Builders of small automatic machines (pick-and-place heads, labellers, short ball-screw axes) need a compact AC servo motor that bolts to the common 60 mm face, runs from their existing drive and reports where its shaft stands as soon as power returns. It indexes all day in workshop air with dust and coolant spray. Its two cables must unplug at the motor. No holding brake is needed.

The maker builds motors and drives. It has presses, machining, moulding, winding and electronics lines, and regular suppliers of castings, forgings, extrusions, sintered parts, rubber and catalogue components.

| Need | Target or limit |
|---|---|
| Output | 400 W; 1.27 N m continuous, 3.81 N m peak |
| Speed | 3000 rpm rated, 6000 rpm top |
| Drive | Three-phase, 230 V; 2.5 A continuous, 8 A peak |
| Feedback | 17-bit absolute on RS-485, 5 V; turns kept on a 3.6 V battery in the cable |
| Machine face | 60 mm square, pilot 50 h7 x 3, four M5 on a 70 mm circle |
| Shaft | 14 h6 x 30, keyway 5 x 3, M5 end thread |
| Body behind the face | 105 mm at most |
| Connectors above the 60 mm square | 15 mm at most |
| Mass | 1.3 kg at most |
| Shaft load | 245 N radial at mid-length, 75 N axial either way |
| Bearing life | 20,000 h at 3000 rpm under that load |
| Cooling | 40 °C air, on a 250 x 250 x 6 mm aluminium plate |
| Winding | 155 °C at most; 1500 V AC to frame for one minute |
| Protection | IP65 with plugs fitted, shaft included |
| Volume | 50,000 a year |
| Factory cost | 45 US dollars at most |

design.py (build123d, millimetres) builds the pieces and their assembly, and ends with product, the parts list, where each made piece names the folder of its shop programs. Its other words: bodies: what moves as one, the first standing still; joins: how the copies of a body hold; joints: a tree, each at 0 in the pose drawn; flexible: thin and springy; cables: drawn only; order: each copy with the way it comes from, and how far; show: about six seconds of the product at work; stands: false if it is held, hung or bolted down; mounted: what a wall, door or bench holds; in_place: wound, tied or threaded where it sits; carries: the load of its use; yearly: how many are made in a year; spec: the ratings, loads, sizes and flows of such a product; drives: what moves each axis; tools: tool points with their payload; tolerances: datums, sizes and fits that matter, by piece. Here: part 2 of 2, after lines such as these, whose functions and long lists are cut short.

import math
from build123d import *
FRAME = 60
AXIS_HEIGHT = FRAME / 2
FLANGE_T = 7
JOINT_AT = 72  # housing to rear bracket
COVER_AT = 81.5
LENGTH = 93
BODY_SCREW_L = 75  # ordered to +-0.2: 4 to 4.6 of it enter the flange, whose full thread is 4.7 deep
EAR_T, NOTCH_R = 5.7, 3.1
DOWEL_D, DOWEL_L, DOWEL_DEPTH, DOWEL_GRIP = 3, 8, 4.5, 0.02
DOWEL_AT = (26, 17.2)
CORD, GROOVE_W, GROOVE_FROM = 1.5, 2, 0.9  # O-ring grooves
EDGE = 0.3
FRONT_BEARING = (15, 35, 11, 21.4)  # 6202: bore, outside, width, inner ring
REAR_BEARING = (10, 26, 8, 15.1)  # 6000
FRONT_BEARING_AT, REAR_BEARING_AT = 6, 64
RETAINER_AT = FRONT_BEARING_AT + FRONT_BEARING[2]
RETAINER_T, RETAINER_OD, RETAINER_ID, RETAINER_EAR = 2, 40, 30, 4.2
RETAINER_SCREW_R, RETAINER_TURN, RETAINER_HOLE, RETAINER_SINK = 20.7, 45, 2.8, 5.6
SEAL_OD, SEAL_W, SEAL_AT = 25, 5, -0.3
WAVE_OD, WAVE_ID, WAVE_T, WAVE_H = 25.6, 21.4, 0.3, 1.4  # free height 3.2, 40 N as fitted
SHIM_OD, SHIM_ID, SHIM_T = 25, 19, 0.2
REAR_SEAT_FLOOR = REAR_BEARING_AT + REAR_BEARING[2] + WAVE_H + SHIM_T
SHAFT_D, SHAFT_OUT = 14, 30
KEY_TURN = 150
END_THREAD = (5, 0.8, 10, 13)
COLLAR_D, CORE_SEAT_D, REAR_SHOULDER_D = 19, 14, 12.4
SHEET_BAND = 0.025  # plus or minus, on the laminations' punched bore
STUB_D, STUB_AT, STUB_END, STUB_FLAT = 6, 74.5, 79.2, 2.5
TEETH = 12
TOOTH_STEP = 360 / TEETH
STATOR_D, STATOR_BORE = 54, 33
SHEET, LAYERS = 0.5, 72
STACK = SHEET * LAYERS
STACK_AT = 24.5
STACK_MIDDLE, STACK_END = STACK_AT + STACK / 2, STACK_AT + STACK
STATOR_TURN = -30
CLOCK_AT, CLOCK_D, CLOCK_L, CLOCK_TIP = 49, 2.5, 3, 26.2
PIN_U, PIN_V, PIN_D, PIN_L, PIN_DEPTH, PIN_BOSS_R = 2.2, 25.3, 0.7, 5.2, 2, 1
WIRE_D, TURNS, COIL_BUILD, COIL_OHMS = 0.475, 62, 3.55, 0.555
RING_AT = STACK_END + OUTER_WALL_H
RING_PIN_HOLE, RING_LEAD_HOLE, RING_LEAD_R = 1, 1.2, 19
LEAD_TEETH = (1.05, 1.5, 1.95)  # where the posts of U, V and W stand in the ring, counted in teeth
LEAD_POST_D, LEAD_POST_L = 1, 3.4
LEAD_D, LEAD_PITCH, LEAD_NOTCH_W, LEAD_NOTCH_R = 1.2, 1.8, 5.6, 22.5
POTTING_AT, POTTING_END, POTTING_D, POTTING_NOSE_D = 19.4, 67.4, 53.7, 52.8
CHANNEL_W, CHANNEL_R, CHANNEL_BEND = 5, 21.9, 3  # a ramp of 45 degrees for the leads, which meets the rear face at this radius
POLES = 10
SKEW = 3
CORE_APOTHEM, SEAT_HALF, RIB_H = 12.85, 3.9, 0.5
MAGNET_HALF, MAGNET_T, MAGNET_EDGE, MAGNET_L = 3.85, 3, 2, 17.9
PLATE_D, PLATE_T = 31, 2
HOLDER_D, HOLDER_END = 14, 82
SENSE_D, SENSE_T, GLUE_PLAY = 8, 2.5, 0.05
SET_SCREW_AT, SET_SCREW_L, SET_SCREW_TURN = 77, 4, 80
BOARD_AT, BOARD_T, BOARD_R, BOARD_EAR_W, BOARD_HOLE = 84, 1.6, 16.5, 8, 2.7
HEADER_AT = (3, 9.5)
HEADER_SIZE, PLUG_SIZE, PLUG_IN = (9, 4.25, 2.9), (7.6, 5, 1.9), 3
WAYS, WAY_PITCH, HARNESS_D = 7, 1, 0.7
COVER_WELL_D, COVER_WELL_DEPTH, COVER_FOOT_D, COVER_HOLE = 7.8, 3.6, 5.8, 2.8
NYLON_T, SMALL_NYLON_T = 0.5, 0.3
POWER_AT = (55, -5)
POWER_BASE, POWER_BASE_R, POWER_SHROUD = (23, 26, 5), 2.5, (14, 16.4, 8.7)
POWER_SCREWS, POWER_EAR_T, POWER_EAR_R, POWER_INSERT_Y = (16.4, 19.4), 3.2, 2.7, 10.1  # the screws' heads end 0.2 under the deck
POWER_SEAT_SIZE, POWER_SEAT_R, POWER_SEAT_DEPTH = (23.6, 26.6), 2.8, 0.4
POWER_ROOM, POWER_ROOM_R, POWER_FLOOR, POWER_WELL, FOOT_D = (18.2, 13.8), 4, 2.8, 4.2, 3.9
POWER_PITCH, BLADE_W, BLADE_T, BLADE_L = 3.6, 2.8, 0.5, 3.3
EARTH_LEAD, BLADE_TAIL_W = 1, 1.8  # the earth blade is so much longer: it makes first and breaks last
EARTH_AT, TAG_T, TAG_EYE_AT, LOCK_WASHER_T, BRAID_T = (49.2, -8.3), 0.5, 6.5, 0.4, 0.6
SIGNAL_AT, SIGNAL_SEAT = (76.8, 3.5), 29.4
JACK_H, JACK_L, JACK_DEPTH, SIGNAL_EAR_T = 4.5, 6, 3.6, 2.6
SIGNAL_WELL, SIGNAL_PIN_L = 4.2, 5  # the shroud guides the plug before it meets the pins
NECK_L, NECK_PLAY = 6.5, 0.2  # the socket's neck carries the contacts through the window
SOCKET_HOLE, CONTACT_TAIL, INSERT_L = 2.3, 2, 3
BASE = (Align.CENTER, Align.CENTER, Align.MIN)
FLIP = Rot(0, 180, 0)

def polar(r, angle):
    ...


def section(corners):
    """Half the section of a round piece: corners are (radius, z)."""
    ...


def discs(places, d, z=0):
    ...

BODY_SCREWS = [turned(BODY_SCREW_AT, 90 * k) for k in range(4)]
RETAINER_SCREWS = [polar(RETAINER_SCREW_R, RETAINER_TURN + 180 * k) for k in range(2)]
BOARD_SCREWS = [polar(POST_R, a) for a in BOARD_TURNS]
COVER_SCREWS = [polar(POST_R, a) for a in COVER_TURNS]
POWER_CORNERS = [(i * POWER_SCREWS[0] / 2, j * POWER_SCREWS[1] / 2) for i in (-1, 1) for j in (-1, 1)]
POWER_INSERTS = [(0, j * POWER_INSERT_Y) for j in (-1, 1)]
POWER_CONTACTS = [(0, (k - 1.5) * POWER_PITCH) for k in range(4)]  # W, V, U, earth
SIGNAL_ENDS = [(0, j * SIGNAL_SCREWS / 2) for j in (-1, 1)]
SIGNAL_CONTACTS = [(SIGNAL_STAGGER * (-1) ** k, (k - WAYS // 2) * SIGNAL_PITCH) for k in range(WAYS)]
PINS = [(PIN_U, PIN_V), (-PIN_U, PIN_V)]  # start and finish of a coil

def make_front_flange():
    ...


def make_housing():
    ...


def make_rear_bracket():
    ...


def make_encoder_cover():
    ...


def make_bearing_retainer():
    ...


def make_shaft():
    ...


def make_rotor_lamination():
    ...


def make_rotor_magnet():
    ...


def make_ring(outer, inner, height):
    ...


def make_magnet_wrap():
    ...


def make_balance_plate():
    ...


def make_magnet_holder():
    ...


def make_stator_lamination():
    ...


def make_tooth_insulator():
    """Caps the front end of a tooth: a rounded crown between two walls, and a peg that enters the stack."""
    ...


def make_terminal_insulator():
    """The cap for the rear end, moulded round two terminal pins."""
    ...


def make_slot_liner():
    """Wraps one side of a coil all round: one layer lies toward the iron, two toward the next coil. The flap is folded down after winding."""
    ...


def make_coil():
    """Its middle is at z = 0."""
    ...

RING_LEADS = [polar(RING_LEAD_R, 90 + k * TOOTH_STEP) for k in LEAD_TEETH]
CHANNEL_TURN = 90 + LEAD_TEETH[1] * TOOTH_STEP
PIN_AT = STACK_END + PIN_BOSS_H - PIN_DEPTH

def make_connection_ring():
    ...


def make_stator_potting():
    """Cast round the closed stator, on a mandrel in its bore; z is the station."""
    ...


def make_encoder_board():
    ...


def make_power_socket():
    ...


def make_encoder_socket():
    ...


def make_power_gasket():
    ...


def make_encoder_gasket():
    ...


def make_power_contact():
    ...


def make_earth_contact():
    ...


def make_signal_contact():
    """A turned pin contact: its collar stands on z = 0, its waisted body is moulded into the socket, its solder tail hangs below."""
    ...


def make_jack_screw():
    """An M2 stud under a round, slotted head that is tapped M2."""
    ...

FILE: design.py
def make_screw(d, length, head_d, head_h, kind):
    """kind: "cap" (ISO 4762), "button" (ISO 7380) or "pan" (ISO 7045 or JIS B 1111, cross recess)."""
    r, head = d / 2, head_d / 2
    crown = {"cap": [(head, head_h - 0.1 * d), (head - 0.1 * d, head_h)],
             "button": [(head, 0.15 * head_h), (0.85 * head, 0.55 * head_h), (0.42 * head, head_h)],
             "pan": [(head, 0.45 * head_h), (0.86 * head, 0.8 * head_h), (0.58 * head, head_h)]}[kind]
    with BuildPart() as screw:
        revolve(section([(0, -length), (0.76 * r, -length), (r, 0.12 * d - length), (r, 0), (head, 0), *crown, (0, head_h)]), Axis.Z)
        with BuildSketch(Plane.XY.offset(head_h)):
            if kind == "pan":
                Rectangle(d, d / 4)
                Rectangle(d / 4, d)
            else:
                RegularPolygon(d * (5 / 12 if kind == "cap" else 0.3), 6, major_radius=False)
        extrude(amount=-0.55 * head_h, mode=Mode.SUBTRACT)
    return screw.part


def make_sunk_screw(d, length, head_d):
    r = d / 2
    with BuildPart() as screw:
        revolve(section([(0, -length), (0.8 * r, -length), (r, 0.1 * d - length), (r, r - head_d / 2), (head_d / 2, 0), (0, 0)]), Axis.Z)
        with BuildSketch():
            RegularPolygon(0.3 * d, 6, major_radius=False)
        extrude(amount=-1.1, mode=Mode.SUBTRACT)
    return screw.part


def make_set_screw():
    with BuildPart() as screw:
        revolve(section([(0, 0), (1.5, 0), (1.5, 0.36 - SET_SCREW_L), (1.15, -SET_SCREW_L), (0, -SET_SCREW_L)]), Axis.Z)
        with BuildSketch():
            RegularPolygon(0.75, 6, major_radius=False)
        extrude(amount=-1.5, mode=Mode.SUBTRACT)
    return screw.part


def make_insert():
    with BuildPart() as insert:
        extrude(discs([(0, 0)], 3), amount=-INSERT_L)
        Hole(2 / 2)
    return insert.part


def make_pin(d, length, lead=0):
    with BuildPart() as pin:
        Cylinder(d / 2, length, align=BASE)
        if lead:
            chamfer(pin.edges().filter_by(GeomType.CIRCLE), lead)
    return pin.part


def make_inner_ring(bearing):
    bore, _, width, shoulder = bearing
    with BuildPart() as ring:
        add(make_ring(shoulder, bore, width))
        chamfer(ring.edges().filter_by(GeomType.CIRCLE).group_by(SortBy.RADIUS)[0], EDGE)
    return ring.part


def make_outer_ring(bearing):
    _, outside, width, shoulder = bearing
    with BuildPart() as ring:
        add(make_ring(outside, shoulder + 0.4, width))
        chamfer(ring.edges().filter_by(GeomType.CIRCLE).group_by(SortBy.RADIUS)[-1], EDGE)
    return ring.part


def make_o_ring(bore):
    with BuildPart() as ring:
        Torus((bore + CORD) / 2, CORD / 2)
    return ring.part


def make_shaft_seal():
    """Rubber-covered ring with a sprung lip and a dust lip; its air side lies on z = 0."""
    r, out, w = FRONT_BEARING[0] / 2, SEAL_OD / 2, SEAL_W
    with BuildPart() as seal:
        revolve(section([(out - 0.4, 0), (out, 0.5), (out, w - 0.5), (out - 0.4, w), (out - 1.2, w), (out - 1.4, 1.4), (r + 1.5, 1.4), (r + 1.3, 2.1),
                         (r + 2.1, 3), (r + 2.1, 4), (r + 1.5, w - 0.3), (r + 1.1, w - 0.3), (r, 3.6), (r + 1, 1.2), (r, 0.5), (r, 0.2), (r + 1.1, 0),
                         (r + 2.2, 0), (r + 2.4, 0.3), (r + 3, 0.3), (r + 3.2, 0)]), Axis.Z)
    return seal.part


def make_wave_washer():
    def wave(radius):
        rise = (WAVE_H - WAVE_T) / 2
        return Edge.make_spline([(*polar(radius, a), rise + polar(rise, 3 * a)[0]) for a in range(0, 360, 10)], periodic=True)
    with BuildPart() as washer:
        extrude(Face.make_surface_from_curves(wave(WAVE_ID / 2), wave(WAVE_OD / 2)), amount=WAVE_T, dir=(0, 0, 1))
    return washer.part


def make_earth_tag():
    with BuildPart() as tag:
        with BuildSketch():
            Circle(2.75)
            with Locations((0, TAG_EYE_AT / 2)):
                SlotCenterToCenter(TAG_EYE_AT, 3, rotation=90)
            Circle(1.6, mode=Mode.SUBTRACT)
            with Locations((0, TAG_EYE_AT)):
                Circle(0.7, mode=Mode.SUBTRACT)
        extrude(amount=TAG_T)
    return tag.part


def make_lock_washer():
    """DIN 6798 A for M3, as it lies under the tightened screw."""
    with BuildPart() as washer:
        add(make_ring(6, 3.2, LOCK_WASHER_T))
        with PolarLocations(3, 9):
            Box(1.4, 0.4, 2, mode=Mode.SUBTRACT)
    return washer.part


def make_encoder_header():
    """Side-entry header of the SH pattern, its mouth toward +y, with the two ribs that key the plug."""
    with BuildPart() as header:
        Box(*HEADER_SIZE, align=BASE)
        with Locations((0, HEADER_SIZE[1] / 2 - PLUG_IN, HEADER_SIZE[2] / 2)):
            add(make_encoder_plug(), mode=Mode.SUBTRACT)
    return header.part


def make_encoder_plug():
    with BuildPart() as plug:
        Box(*PLUG_SIZE, align=(Align.CENTER, Align.MIN, Align.CENTER))
        with GridLocations(PLUG_SIZE[0], 0, 2, 1), Locations((0, 0, PLUG_SIZE[2] / 2)):  # keyways
            Box(1, 2 * PLUG_SIZE[1], 1, mode=Mode.SUBTRACT)
    return plug.part


# ---------------------------------------------------------------- places

def station(x, turn=0):
    """On the shaft's axis, x from the mounting face, turned about the axis."""
    return Plane(origin=(x, 0, AXIS_HEIGHT), x_dir=(0, 1, 0), z_dir=(1, 0, 0)).location * Rot(0, 0, turn)


def tooth(k, x):
    return station(x, STATOR_TURN + k * TOOTH_STEP)


def row_turn(row):
    return TAB_TURN + (row - 0.5) * SKEW


def rotor_layer(i):
    x = STACK_AT + i * SHEET
    return station(x, TAB_TURN) if i < LAYERS // 2 else station(x + SHEET, TAB_TURN) * FLIP


POWER_SEAT = Location((*POWER_AT, FRAME - POWER_SEAT_DEPTH))
EARTH_PLACE = Location((*EARTH_AT, FRAME - POWER_SEAT_DEPTH))
SIGNAL_PLACE = Location((*SIGNAL_AT, AXIS_HEIGHT + SIGNAL_SEAT))
HEADER_PLACE = station(BOARD_AT + BOARD_T) * Pos(HEADER_AT)
PLUG_PLACE = HEADER_PLACE * Pos(0, HEADER_SIZE[1] / 2 - PLUG_IN, HEADER_SIZE[2] / 2)
GROOVE_MIDDLE = GROOVE_FROM + GROOVE_W / 2
WELL_AT = LENGTH - COVER_WELL_DEPTH
TAB_TURN = KEY_TURN - 90

if __name__ == "__main__":
    segment, liner, coil = make_stator_lamination(), make_slot_liner(), make_coil()
    insulator, terminal_insulator = make_tooth_insulator(), make_terminal_insulator()
    rotor_sheet, magnet, balance_plate = make_rotor_lamination(), make_rotor_magnet(), make_balance_plate()
    terminal_pin, dowel, small_o_ring = make_pin(PIN_D, PIN_L), make_pin(DOWEL_D, DOWEL_L, EDGE), make_o_ring(50)
    body_screw, retainer_screw = make_screw(3, BODY_SCREW_L, 5.5, 3, "cap"), make_sunk_screw(2.5, 6, RETAINER_SINK)
    board_screw, cover_screw = make_screw(2.5, 6, 5, 2.1, "pan"), make_screw(2.5, 10, 5, 2.1, "pan")
    power_screw, jack_screw, lead_post = make_screw(2, 6, 3.5, 1.3, "pan"), make_jack_screw(), make_pin(LEAD_POST_D, LEAD_POST_L)
    nylon_washer, small_washer, insert = make_ring(6, 2.7, NYLON_T), make_ring(5, 2.2, SMALL_NYLON_T), make_insert()
    power_contact, signal_contact = make_power_contact(), make_signal_contact()
    assembly = Compound(children=[
        station(0) * make_front_flange(),  # Front flange-1
        station(FLANGE_T) * make_housing(),  # Housing-1
        station(JOINT_AT) * make_rear_bracket(),  # Rear bracket-1
        station(COVER_AT) * make_encoder_cover(),  # Encoder cover-1
        *[station(JOINT_AT + EAR_T) * Pos(p) * body_screw for p in BODY_SCREWS],  # Body screw
        *[station(x) * Pos(DOWEL_AT) * dowel for x in (FLANGE_T - DOWEL_DEPTH, JOINT_AT + DOWEL_DEPTH - DOWEL_L)],  # Dowel
        *[station(x + GROOVE_MIDDLE) * small_o_ring for x in (FLANGE_T, COVER_AT)],  # O-ring 50
        station(JOINT_AT - GROOVE_MIDDLE) * make_o_ring(51),  # O-ring 51-1
        station(SEAL_AT) * make_shaft_seal(),  # Shaft seal-1
        station(FRONT_BEARING_AT) * make_outer_ring(FRONT_BEARING),  # Front bearing outer ring-1
        station(FRONT_BEARING_AT) * make_inner_ring(FRONT_BEARING),  # Front bearing inner ring-1
        station(RETAINER_AT, RETAINER_TURN) * make_bearing_retainer(),  # Bearing retainer-1
        *[station(RETAINER_AT + RETAINER_T) * Pos(p) * retainer_screw for p in RETAINER_SCREWS],  # Retainer screw
        station(REAR_BEARING_AT) * make_outer_ring(REAR_BEARING),  # Rear bearing outer ring-1
        station(REAR_BEARING_AT) * make_inner_ring(REAR_BEARING),  # Rear bearing inner ring-1
        station(REAR_BEARING_AT + REAR_BEARING[2]) * make_wave_washer(),  # Wave washer-1
        station(REAR_SEAT_FLOOR - SHIM_T) * make_ring(SHIM_OD, SHIM_ID, SHIM_T),  # Shim-1
        station(0, KEY_TURN) * make_shaft(),  # Shaft-1
        *[station(x) * balance_plate for x in (STACK_AT - PLATE_T, STACK_END)],  # Balance plate
        *[rotor_layer(i) * rotor_sheet for i in range(LAYERS)],  # Rotor lamination
        *[station(STACK_AT + row * (STACK - MAGNET_L), row_turn(row) + k * 360 / POLES) * Pos(0, CORE_APOTHEM) * magnet for row in range(2) for k in range(POLES)],  # Rotor magnet
        station(STACK_AT) * make_magnet_wrap(),  # Magnet wrap-1
        *[tooth(k, STACK_AT + i * SHEET) * segment for k in range(TEETH) for i in range(LAYERS)],  # Stator lamination
        *[tooth(k, STACK_AT) * FLIP * insulator for k in range(TEETH)],  # Tooth insulator
        *[tooth(k, STACK_END) * terminal_insulator for k in range(TEETH)],  # Terminal insulator
        *[tooth(k, STACK_MIDDLE) * side * liner for k in range(TEETH) for side in (Location(), FLIP)],  # Slot liner
        *[tooth(k, PIN_AT) * Pos(p) * terminal_pin for k in range(TEETH) for p in PINS],  # Terminal pin
        *[tooth(k, STACK_MIDDLE) * coil for k in range(TEETH)],  # Coil
        tooth(0, RING_AT) * make_connection_ring(),  # Connection ring-1
        *[tooth(0, RING_AT) * Pos(p) * lead_post for p in RING_LEADS],  # Lead post
        tooth(0, 0) * make_stator_potting(),  # Stator potting-1
        Location((CLOCK_AT, 0, AXIS_HEIGHT + CLOCK_TIP)) * make_pin(CLOCK_D, CLOCK_L, 0.25),  # Clocking pin-1
        EARTH_PLACE * make_earth_tag(),  # Earth tag-1
        EARTH_PLACE * Pos(0, 0, TAG_T) * make_lock_washer(),  # Earth washer-1
        EARTH_PLACE * Pos(0, 0, TAG_T + LOCK_WASHER_T) * make_screw(3, 4, 5.7, 1.65, "button"),  # Earth screw-1
        POWER_SEAT * make_power_gasket(),  # Power gasket-1
        POWER_SEAT * make_power_socket(),  # Power socket-1
        *[POWER_SEAT * Pos(*p, POWER_WELL) * power_contact for p in POWER_CONTACTS[:3]],  # Power contact
        POWER_SEAT * Pos(*POWER_CONTACTS[3], POWER_WELL) * make_earth_contact(),  # Earth contact-1
        *[POWER_SEAT * Pos(*p, POWER_BASE[2]) * insert for p in POWER_INSERTS],  # Plug insert
        *[POWER_SEAT * Pos(*p, POWER_EAR_T) * small_washer for p in POWER_CORNERS],  # Socket sealing washer
        *[POWER_SEAT * Pos(*p, POWER_EAR_T + SMALL_NYLON_T) * power_screw for p in POWER_CORNERS],  # Power socket screw
        station(STUB_AT, SET_SCREW_TURN) * make_magnet_holder(),  # Magnet holder-1
        station(HOLDER_END - SENSE_T) * make_pin(SENSE_D, SENSE_T, 0.2),  # Encoder magnet-1
        station(SET_SCREW_AT, SET_SCREW_TURN) * Location((STUB_FLAT + SET_SCREW_L, 0, 0), (0, 90, 0)) * make_set_screw(),  # Set screw-1
        station(BOARD_AT) * make_encoder_board(),  # Encoder board-1
        *[station(BOARD_AT + BOARD_T) * Pos(p) * board_screw for p in BOARD_SCREWS],  # Board screw
        HEADER_PLACE * make_encoder_header(),  # Encoder header-1
        PLUG_PLACE * make_encoder_plug(),  # Encoder plug-1
        SIGNAL_PLACE * make_encoder_gasket(),  # Encoder gasket-1
        SIGNAL_PLACE * make_encoder_socket(),  # Encoder socket-1
        *[SIGNAL_PLACE * Pos(*p, SIGNAL_WELL) * signal_contact for p in SIGNAL_CONTACTS],  # Signal contact
        *[SIGNAL_PLACE * Pos(*p, SIGNAL_EAR_T) * jack_screw for p in SIGNAL_ENDS],  # Encoder socket screw
        *[station(WELL_AT) * Pos(p) * nylon_washer for p in COVER_SCREWS],  # Sealing washer
        *[station(WELL_AT + NYLON_T) * Pos(p) * cover_screw for p in COVER_SCREWS],  # Cover screw
    ])


def copies(name, count, first=1):
    return [f"{name}-{n}" for n in range(first, first + count)]


def each(names, way, travel):
    """One step for each copy."""
    return [{"put": [name], "from": way, "travel": travel} for name in names]


def world(place, point):
    return [round(v, 3) for v in (place * Pos(point)).position]


def heading(place, way):
    return [round(v, 4) for v in (place * Pos(way)).position - place.position]


def through(*stops):
    return [["frame", world(place, point), heading(place, way)] for place, point, way in stops]


def phase_lead(k, finish):
    """From its blade's tail down through the housing's slot, along the ramp in the resin, and over the rear face to its post."""
    at, side, half = tooth(0, 0) * Rot(0, 0, CHANNEL_TURN), k - 1, LEAD_D / 2
    post = tooth(0, POTTING_END + half) * Rot(0, 0, 90 + LEAD_TEETH[k] * TOOTH_STEP)
    on_ramp = lambda r: (r, side * LEAD_PITCH, POTTING_END + CHANNEL_R - r + 1.5 * half)
    return {"d": LEAD_D, "finish": finish, "through": through(
        (POWER_SEAT, (BLADE_TAIL_W / 2, POWER_CONTACTS[2 - k][1], POWER_FLOOR - CONTACT_TAIL / 2), (1, -0.1 * (2 - k), -0.1 * (1 + k))),
        (at, on_ramp(STATOR_D / 2), (-0.7, 0, 0.7)),
        (at, on_ramp(CHANNEL_R + 1.4), (-0.7, 0, 0.7)),
        (post, (RING_LEAD_R + LEAD_POST_D / 2, -side * LEAD_POST_D / 2, 0), (-1, side, 0)))}


def earth_braid():
    """From the tag in a loop to the earth blade's tail: long enough for the socket to stand on edge while the earth screw is driven."""
    bend, x, y = 3 * BRAID_T, EARTH_AT[0] - POWER_AT[0], POWER_CONTACTS[3][1] + BLADE_T / 2 + BRAID_T / 2
    return {"d": BRAID_T, "finish": "tinned", "through": through(
        (POWER_SEAT, (x, y - 2 * bend, TAG_T + BRAID_T / 2), (-1, 0, 0.1)),
        (POWER_SEAT, (x - bend - 0.2, y - bend, 1.2), (0, 1, 0.1)),
        (POWER_SEAT, (x, y, 1.5), (1, 0, 0)),
        (POWER_SEAT, (0, y, POWER_FLOOR - CONTACT_TAIL / 2), (1, 0, 0)))}


def harness_wire(k, finish):
    """From its contact's tail in the bracket, over the board's edge and into the plug."""
    x, y = SIGNAL_CONTACTS[k]
    across, plug_end = SIGNAL_AT[1] + y, HEADER_AT[1] + HEADER_SIZE[1] / 2 - PLUG_IN + PLUG_SIZE[1]
    way_in, at, bend = HEADER_AT[0] + (k - WAYS // 2) * WAY_PITCH, station(0), 2.4
    plug_x, crest = BOARD_AT + BOARD_T + HEADER_SIZE[2] / 2, SIGNAL_SEAT - NECK_L - CONTACT_TAIL - bend
    return {"d": HARNESS_D, "finish": finish, "through": through(
        (at, (across, crest + bend, SIGNAL_AT[0] + x), (0, -1, 0)),
        (at, (across, crest, SIGNAL_AT[0] + x + bend), (0, 0, 1)),
        (at, ((across + way_in) / 2, crest, plug_x - bend), (-0.2, 0, 1)),
        (at, (way_in, crest - bend, plug_x), (0, -1, 0)),
        (at, (way_in, plug_end, plug_x), (0, -1, 0)))}


def moulded_round(inserts, moulding, way):
    return [{"put": inserts}, {"put": [moulding], "from": way, "travel": 15}]


def pack(name, sheets):
    """The die blanks each sheet onto the last in its heated choke, where their bonding varnish sets: a pack leaves the press as one body."""
    return {"group": name, "steps": [{"put": sheets[:1]}, *each(sheets[1:], REAR, 5)]}


def bonded(sheets):
    return [[b, a, "glue"] for a, b in zip(sheets, sheets[1:])]


def tooth_sheets(k):
    return copies("Stator lamination", LAYERS, k * LAYERS + 1)


def wound_tooth(k):
    place = tooth(k, 0)
    return {"group": f"tooth {k + 1}", "steps": [
        {"put": [f"@tooth pack {k + 1}"]},
        {"put": [f"Tooth insulator-{k + 1}"], "from": FRONT, "travel": 8},
        {"put": [f"@terminal {k + 1}"], "from": REAR, "travel": 8},
        {"put": [f"Slot liner-{2 * k + 1}"], "from": heading(place, (1, 0, 0)), "travel": 10},
        {"put": [f"Slot liner-{2 * k + 2}"], "from": heading(place, (-1, 0, 0)), "travel": 10},
        {"put": [f"Coil-{k + 1}"], "in_place": "wound"}]}


def tooth_joins(k):
    """Bonding varnish holds the pack, and the resin holds the wound tooth."""
    sheets = tooth_sheets(k)
    return [*bonded(sheets),
            *[["Stator potting-1", name, "glue"] for name in (f"Coil-{k + 1}", sheets[0], sheets[-1])],
            [sheets[0], "Housing-1", "glue"],  # the housing is shrunk on the whole closed ring, over retaining compound
            # the caps sit on their pegs, held down by the coil and then by the resin
            [f"Tooth insulator-{k + 1}", sheets[0], "glue"], [f"Terminal insulator-{k + 1}", sheets[-1], "glue"],
            [f"Coil-{k + 1}", f"Terminal insulator-{k + 1}", "tie"],
            *[[other, pin, how] for pin in copies("Terminal pin", 2, 2 * k + 1)
              for other, how in ((f"Terminal insulator-{k + 1}", "overmould"), (f"Coil-{k + 1}", "solder"), ("Connection ring-1", "solder"))]]


FRONT, REAR, ABOVE, BELOW = [-1, 0, 0], [1, 0, 0], [0, 0, 1], [0, 0, -1]
ROTOR_SHEETS = copies("Rotor lamination", LAYERS)
ROTOR_PACKS = [ROTOR_SHEETS[:LAYERS // 2], ROTOR_SHEETS[LAYERS // 2:]]
BLADES = [*copies("Power contact", 3), "Earth contact-1"]
MAGNETS = copies("Rotor magnet", 2 * POLES)

product = {
    "name": "60 mm frame AC servo motor, 400 W",
    "yearly": 50000,
    "pieces": {
        "Front flange": {"folder": "front_flange", "material": "aluminium A380", "finish": "aluminium", "inside": "black paint"},  # painted black but for its face and pilot
        "Housing": {"folder": "housing", "material": "aluminium 6063-T6", "finish": "black paint"},
        "Rear bracket": {"folder": "rear_bracket", "material": "aluminium A380", "finish": "black paint"},
        "Encoder cover": {"folder": "encoder_cover", "material": "PBT-GF30 V0", "finish": "black plastic"},
        "Bearing retainer": {"folder": "bearing_retainer", "material": "structural steel S355", "finish": "zinc steel"},
        "Shaft": {"folder": "shaft", "material": "alloy steel 42CrMo4", "finish": "bright steel",
                  "threads": [{"male": False, "d": END_THREAD[0], "pitch": END_THREAD[1], "from": [0, 0, -SHAFT_OUT], "to": [0, 0, END_THREAD[2] - SHAFT_OUT]}]},
        "Balance plate": {"folder": "balance_plate", "material": "brass C260", "finish": "brass"},
        "Rotor lamination": {"folder": "rotor_lamination", "material": "electrical steel M400-50A", "finish": "steel"},
        "Stator lamination": {"folder": "stator_lamination", "material": "electrical steel M400-50A", "finish": "steel"},
        "Tooth insulator": {"folder": "tooth_insulator", "material": "PPS-GF40", "finish": "#d8c9a0 plastic"},
        "Terminal insulator": {"folder": "terminal_insulator", "material": "PPS-GF40", "finish": "#d8c9a0 plastic"},
        "Connection ring": {"folder": "connection_ring", "material": "FR4", "finish": "green plastic"},
        "Magnet holder": {"folder": "magnet_holder", "material": "brass C360", "finish": "brass"},
        "Encoder board": {"folder": "encoder_board", "material": "FR4", "finish": "green plastic"},
        "Power socket": {"folder": "power_socket", "material": "PA6-GF30 V0", "finish": "black plastic"},
        "Encoder socket": {"folder": "encoder_socket", "material": "PA6-GF30 V0", "finish": "black plastic"},
        "Power gasket": {"folder": "power_gasket", "material": "rubber FKM", "finish": "black rubber"},
        "Encoder gasket": {"folder": "encoder_gasket", "material": "rubber FKM", "finish": "black rubber"},
        "Coil": {"bought": f"enamelled copper winding wire {WIRE_D} mm, grade 2, class 180; {TURNS} turns wound on the tooth", "material": "copper", "finish": "copper", "grams": 9.3},
        "Slot liner": {"bought": "creased slot liner with flap, aramid-polyimide-aramid laminate 0.15 mm, class H, 6 kV", "material": "aramid paper", "finish": "#efe9d6 plastic", "grams": 0.12, "flexible": True},
        "Stator potting": {"bought": "filled epoxy casting resin, class H, 1 W/mK, 20 kV/mm, cast under vacuum", "material": "epoxy resin", "finish": "#3a3a3a plastic", "grams": 18},  # with what soaks into the coils
        "Rotor magnet": {"bought": "sintered NdFeB loaf magnet N48SH, 7.7 x 3 x 17.9, nickel plated", "material": "neodymium", "finish": "nickel", "grams": 2.77},
        "Magnet wrap": {"bought": "glass banding tape with epoxy resin, class F, wound on 0.2 thick", "material": "glass fibre", "finish": "#d9d2a6 plastic", "grams": 1.3},
        "Lead post": {"bought": "tinned brass terminal pin 1 x 3.4", "material": "brass", "finish": "tinned", "grams": 0.02},
        "Terminal pin": {"bought": "tinned brass terminal pin 0.7 x 5.2", "material": "brass", "finish": "tinned", "grams": 0.02},
        "Front bearing outer ring": {"bought": "BEARING 6202"},
        "Front bearing inner ring": {"bought": "BEARING 6202"},

        "Rear bearing outer ring": {"bought": "BEARING 6000"},
        "Rear bearing inner ring": {"bought": "BEARING 6000"},
        "Wave washer": {"bought": "wave spring washer for bearing 6000, 25.6 x 21.4 x 0.3, 40 N", "material": "spring steel", "finish": "bright steel", "grams": 0.365, "flexible": True},
        "Shim": {"bought": "shim ring 19 x 25 x 0.2, spring steel", "material": "spring steel", "finish": "steel", "grams": 0.33},
        "Shaft seal": {"bought": "rotary shaft seal 15 x 25 x 5, type AS, FKM", "material": "rubber FKM", "finish": "black rubber", "grams": 3.5},
        "O-ring 50": {"bought": "ORING 50x1.5", "material": "rubber FKM"},
        "O-ring 51": {"bought": "ORING 51x1.5", "material": "rubber FKM"},
        "Body screw": {"bought": "ISO4762 M3x75", "finish": "blackened steel"},  # 0.9 N m
        "Dowel": {"bought": "ISO2338 3x8"},
        "Clocking pin": {"bought": "ISO2338 2.5x3"},
        "Retainer screw": {"bought": "ISO10642 M2.5x6"},  # 0.3 N m
        "Board screw": {"bought": "ISO7045 M2.5x6"},
        "Cover screw": {"bought": "ISO7045 M2.5x10"},
        "Sealing washer": {"bought": "NYLON M2.5"},
        "Socket sealing washer": {"bought": "NYLON M2", "finish": "black plastic"},
        "Power socket screw": {"bought": "pan head screw JIS B 1111 M2 x 6, head 3.5 x 1.3, cross recess", "material": "stainless steel", "finish": "blackened steel", "grams": 0.21,
                               "threads": [{"male": True, "d": 2, "pitch": 0.4, "from": [0, 0, 0], "to": [0, 0, -6]}]},
        "Encoder socket screw": {"bought": "round male-female jack screw M2 x 4.5 + 6, 3.5 across, slotted", "material": "stainless steel", "finish": "bright steel", "grams": 0.39,
                                 "threads": [{"male": True, "d": 2, "pitch": 0.4, "from": [0, 0, 0], "to": [0, 0, -JACK_L]},
                                             {"male": False, "d": 2, "pitch": 0.4, "from": [0, 0, JACK_H], "to": [0, 0, JACK_H - JACK_DEPTH]}]},
        "Earth screw": {"bought": "ISO7380 M3x4"},
        "Earth washer": {"bought": "serrated lock washer DIN 6798 A, 3.2 x 6 x 0.4", "material": "spring steel", "finish": "zinc steel", "grams": 0.06},
        "Set screw": {"bought": "ISO4026 M3x4"},
        "Plug insert": {"bought": "INSERT M2x3"},
        "Earth tag": {"bought": "solder tag M3, short, straight", "material": "brass, tinned", "finish": "tinned", "grams": 0.13},
        "Encoder magnet": {"bought": "NdFeB disc magnet N35SH, 8 x 2.5, magnetised across its diameter, 150 C", "material": "neodymium", "finish": "nickel", "grams": 0.94},
        "Power contact": {"bought": "flat tab 2.8 x 0.5 for moulding in, 3.3 long, 250 V 10 A, gold plated, solder tail", "material": "brass", "finish": "gold", "grams": 0.07},
        "Earth contact": {"bought": "flat tab 2.8 x 0.5 for moulding in, 4.3 long, 250 V 10 A, gold plated, solder tail", "material": "brass", "finish": "gold", "grams": 0.08},
        "Signal contact": {"bought": "turned pin contact 0.6 mm, 30 V 2 A, gold plated, long solder tail", "material": "brass", "finish": "gold", "grams": 0.07},
        "Encoder header": {"bought": "wire-to-board header, 1 mm pitch, SH pattern, 7 ways, LCP and gold, 125 C, 50 V 1 A", "material": "LCP", "finish": "#e8e2cf plastic", "grams": 0.15},
        "Encoder plug": {"bought": "wire-to-board plug, 1 mm pitch, SH pattern, 7 ways, LCP and gold, 125 C, 50 V 1 A", "material": "LCP", "finish": "white plastic", "grams": 0.1},
    },
    "tolerances": {"Rotor lamination": {"features": [{"at": [0, -CORE_SEAT_D / 2, SHEET / 2], "size": [-SHEET_BAND, SHEET_BAND]}]}},
    "bodies": {
        "frame": ["Front flange-1"],
        "rotor": ["Shaft-1", "Front bearing inner ring-1", "Rear bearing inner ring-1", *copies("Balance plate", 2), *ROTOR_SHEETS, *MAGNETS,
                  "Magnet wrap-1", "Magnet holder-1", "Encoder magnet-1", "Set screw-1"],
    },
    "joins": [
        *[join for k in range(TEETH) for join in tooth_joins(k)],
        *[[name, "Shaft-1", "press"] for name in ["Front bearing inner ring-1", "Rear bearing inner ring-1", *copies("Balance plate", 2), *ROTOR_SHEETS]],
        *[join for sheets in ROTOR_PACKS for join in bonded(sheets)],
        *[[name, ROTOR_SHEETS[n // POLES * LAYERS // 2 + LAYERS // 4], "glue"] for n, name in enumerate(MAGNETS)],
        *[["Magnet wrap-1", name, "glue"] for name in MAGNETS],
        *[[name, "Connection ring-1", "solder"] for name in copies("Lead post", 3)],
        ["Stator potting-1", "Connection ring-1", "glue"],
        ["Clocking pin-1", "Housing-1", "press"],
        ["Encoder magnet-1", "Magnet holder-1", "glue"],
        ["Front bearing outer ring-1", "Front flange-1", "press"],
        ["Shaft seal-1", "Front flange-1", "press"],
        ["Dowel-1", "Front flange-1", "press"], ["Dowel-2", "Rear bracket-1", "press"],
        *[[name, "Power socket-1", "press"] for name in copies("Plug insert", 2)],  # knurled and melted in
        *[["Power socket-1", name, "overmould"] for name in BLADES],
        *[["Encoder socket-1", name, "overmould"] for name in copies("Signal contact", WAYS)],
        ["Encoder header-1", "Encoder board-1", "solder"],
        ["Encoder plug-1", "Encoder header-1", "press"],  # held by its contacts and detents, and pulled out by hand
    ],
    "joints": [{"name": "shaft", "type": "hinge", "on": "frame", "moves": "rotor", "at": [0, 0, AXIS_HEIGHT], "axis": REAR}],
    "drives": [{"joint": "shaft", "by": ["Coil-1", "Rotor magnet-1"], "rated": 1.27, "peak": 3.81, "speed": 36000, "brake": False}],
    "tools": [{"on": "Shaft-1", "at": [-SHAFT_OUT / 2, 0, AXIS_HEIGHT], "payload_kg": 25}],
    # Power rail: the drive's three-phase output, 230 V, 2.5 A rated and 8 A peak. Blades U, V, W of the power socket (10 A) ->
    #   three AWG 22 PTFE leads -> posts of the connection ring -> four coils in series a phase -> star point on the ring.
    #   The leads come on the socket, cut to length and bent to shape. They slide down the ramp in the resin as the socket is seated,
    #   and are soldered to their posts from the housing's open rear end, so they need no slack.
    # Earth: leading blade of the power socket -> flat braid of 0.75 mm2 -> tag, lock washer and screw of its own on the housing's bare seat.
    # Encoder rail: 5 V, 0.1 A from the drive, and 3.6 V from the battery in its cable. Encoder socket -> seven-wire harness (5 V, 0 V,
    #   data +, data -, battery +, battery -, shield) -> keyed plug -> encoder board, which makes 3.3 V and answers on RS-485.
    #   All parts of the encoder are rated for 125 C, and its controller reports its temperature to the drive.
    #   On the battery the angle sensor and the transceiver are off, and two micropower switches count the turns.
    # This version has no brake and no fan; fuse, overload trip and stop circuit are the drive's.
    "cables": [
        *[phase_lead(k, finish) for k, finish in enumerate(("red plastic", "white plastic", "blue plastic"))],
        earth_braid(),
        *[harness_wire(k, f"{colour} plastic") for k, colour in enumerate(("red", "black", "blue", "white", "orange", "brown", "grey"))],
    ],
    "order": [
        *[{"group": f"terminal {k + 1}", "steps": moulded_round(copies("Terminal pin", 2, 2 * k + 1), f"Terminal insulator-{k + 1}", FRONT)} for k in range(TEETH)],
        *[pack(f"tooth pack {k + 1}", tooth_sheets(k)) for k in range(TEETH)],
        *[pack(f"rotor pack {row + 1}", sheets) for row, sheets in enumerate(ROTOR_PACKS)],
        *[wound_tooth(k) for k in range(TEETH)],
        {"group": "ring", "steps": [{"put": ["Connection ring-1"]}, {"put": copies("Lead post", 3), "from": REAR, "travel": 6}]},
        {"group": "stator", "steps": [  # closed round the potting mould's mandrel
            {"put": ["@tooth 1"]}, *each([f"@tooth {k + 1}" for k in range(1, TEETH)], REAR, 50),
            {"put": ["@ring"], "from": REAR, "travel": 10},
            {"put": ["Stator potting-1"], "in_place": "poured"}]},
        {"group": "power socket", "steps": [
            *moulded_round(BLADES, "Power socket-1", BELOW),
            {"put": copies("Plug insert", 2), "from": ABOVE, "travel": 12}]},
        {"group": "stator in housing", "steps": [
            {"put": ["Housing-1"]},
            {"put": ["Clocking pin-1"], "from": ABOVE, "travel": 8},
            {"put": ["@stator"], "from": REAR, "travel": 60},  # on a guided arbor in its bore, with the housing at 180 C
            *each(["Power gasket-1", "Earth tag-1", "Earth washer-1", "Earth screw-1", "@power socket"], ABOVE, 12),
            {"put": copies("Socket sealing washer", 4), "from": ABOVE, "travel": 8},
            {"put": copies("Power socket screw", 4), "from": ABOVE, "travel": 14}]},
        {"group": "rotor", "steps": [
            {"put": ["Shaft-1"]},
            *each(["Balance plate-1", "@rotor pack 1", "@rotor pack 2", "Balance plate-2"], REAR, 60),
            *[{"put": [name], "from": heading(station(0, row_turn(n // POLES) + n * 360 / POLES), (0, 1, 0)), "travel": 10} for n, name in enumerate(MAGNETS)],
            {"put": ["Magnet wrap-1"], "in_place": "wound"},
            {"put": ["Rear bearing inner ring-1", "Rear bearing outer ring-1"], "from": REAR, "travel": 20}]},
        {"group": "bracket", "steps": [  # it lies with its seat up, and grease holds shim and wave washer there; all O-rings are greased
            {"put": ["Rear bracket-1"]},
            *each(["Dowel-2", "O-ring 51-1", "Shim-1", "Wave washer-1"], FRONT, 15),
            {"put": ["O-ring 50-2"], "from": REAR, "travel": 10}]},
        {"group": "encoder socket", "steps": moulded_round(copies("Signal contact", WAYS), "Encoder socket-1", BELOW)},
        {"group": "encoder target", "steps": [{"put": ["Magnet holder-1"]}, {"put": ["Encoder magnet-1"], "from": REAR, "travel": 6}]},
        {"group": "encoder board", "steps": [{"put": ["Encoder board-1"]}, {"put": ["Encoder header-1"], "from": REAR, "travel": 6}]},
        {"put": ["Front flange-1"]},
        *each(["Dowel-1", "O-ring 50-1"], REAR, 15),
        {"put": ["Front bearing inner ring-1", "Front bearing outer ring-1"], "from": REAR, "travel": 15},
        {"put": ["Bearing retainer-1"], "from": REAR, "travel": 10},
        {"put": copies("Retainer screw", 2), "from": REAR, "travel": 12},
        {"put": ["@rotor"], "from": REAR, "travel": 55},  # a tube through the seal's bore backs the inner ring, so that no force passes the balls
        {"put": ["@stator in housing"], "from": REAR, "travel": 80},
        {"put": ["@bracket"], "from": REAR, "travel": 20},  # from below, with the motor held shaft up
        {"put": copies("Body screw", 4), "from": REAR, "travel": 90},
        {"put": ["Shaft seal-1"], "from": FRONT, "travel": 40},
        {"put": ["@encoder target"], "from": REAR, "travel": 15},
        {"put": ["Set screw-1"], "from": heading(station(0, SET_SCREW_TURN), (1, 0, 0)), "travel": 32},
        *each(["Encoder gasket-1", "@encoder socket"], ABOVE, 15),  # the harness's plug drops through the window ahead of the neck
        {"put": copies("Encoder socket screw", 2), "from": ABOVE, "travel": 16},
        {"put": ["@encoder board"], "from": REAR, "travel": 10},
        {"put": copies("Board screw", 3), "from": REAR, "travel": 12},
        {"put": ["Encoder plug-1"], "from": ABOVE, "travel": 5},
        {"put": ["Encoder cover-1"], "from": REAR, "travel": 15},
        {"put": copies("Sealing washer", 4), "from": REAR, "travel": 8},
        {"put": copies("Cover screw", 4), "from": REAR, "travel": 15},
    ],
    "show": [
        {"move": {"shaft": 90}, "seconds": 0.8}, {"move": {"shaft": 180}, "seconds": 0.8}, {"move": {"shaft": -180}, "seconds": 1.4},
        {"move": {"shaft": 1080}, "seconds": 3},
    ],
    "carries": [{"on": ["Shaft-1"], "newtons": 245}],
    "stands": False,
    "mounted": ["Front flange-1"],
    "spec": {
        "size": [LENGTH + SHAFT_OUT, FRAME, None],
        "grams": 1150,
        "volts": 230, "watts": 400, "ip": 65,
        "mates": [["Front flange-1", "PCD 70"], ["Shaft-1", "M5"]],
        "loads": [{"on": "Shaft-1", "newtons": 245, "way": [0, 0, -1], "at": [-SHAFT_OUT / 2, 0, AXIS_HEIGHT]},
                  {"on": "Shaft-1", "newtons": 75, "way": REAR, "at": [-SHAFT_OUT, 0, AXIS_HEIGHT]},
                  {"joint": "shaft", "newton_metres": 3.81}],
    },
}
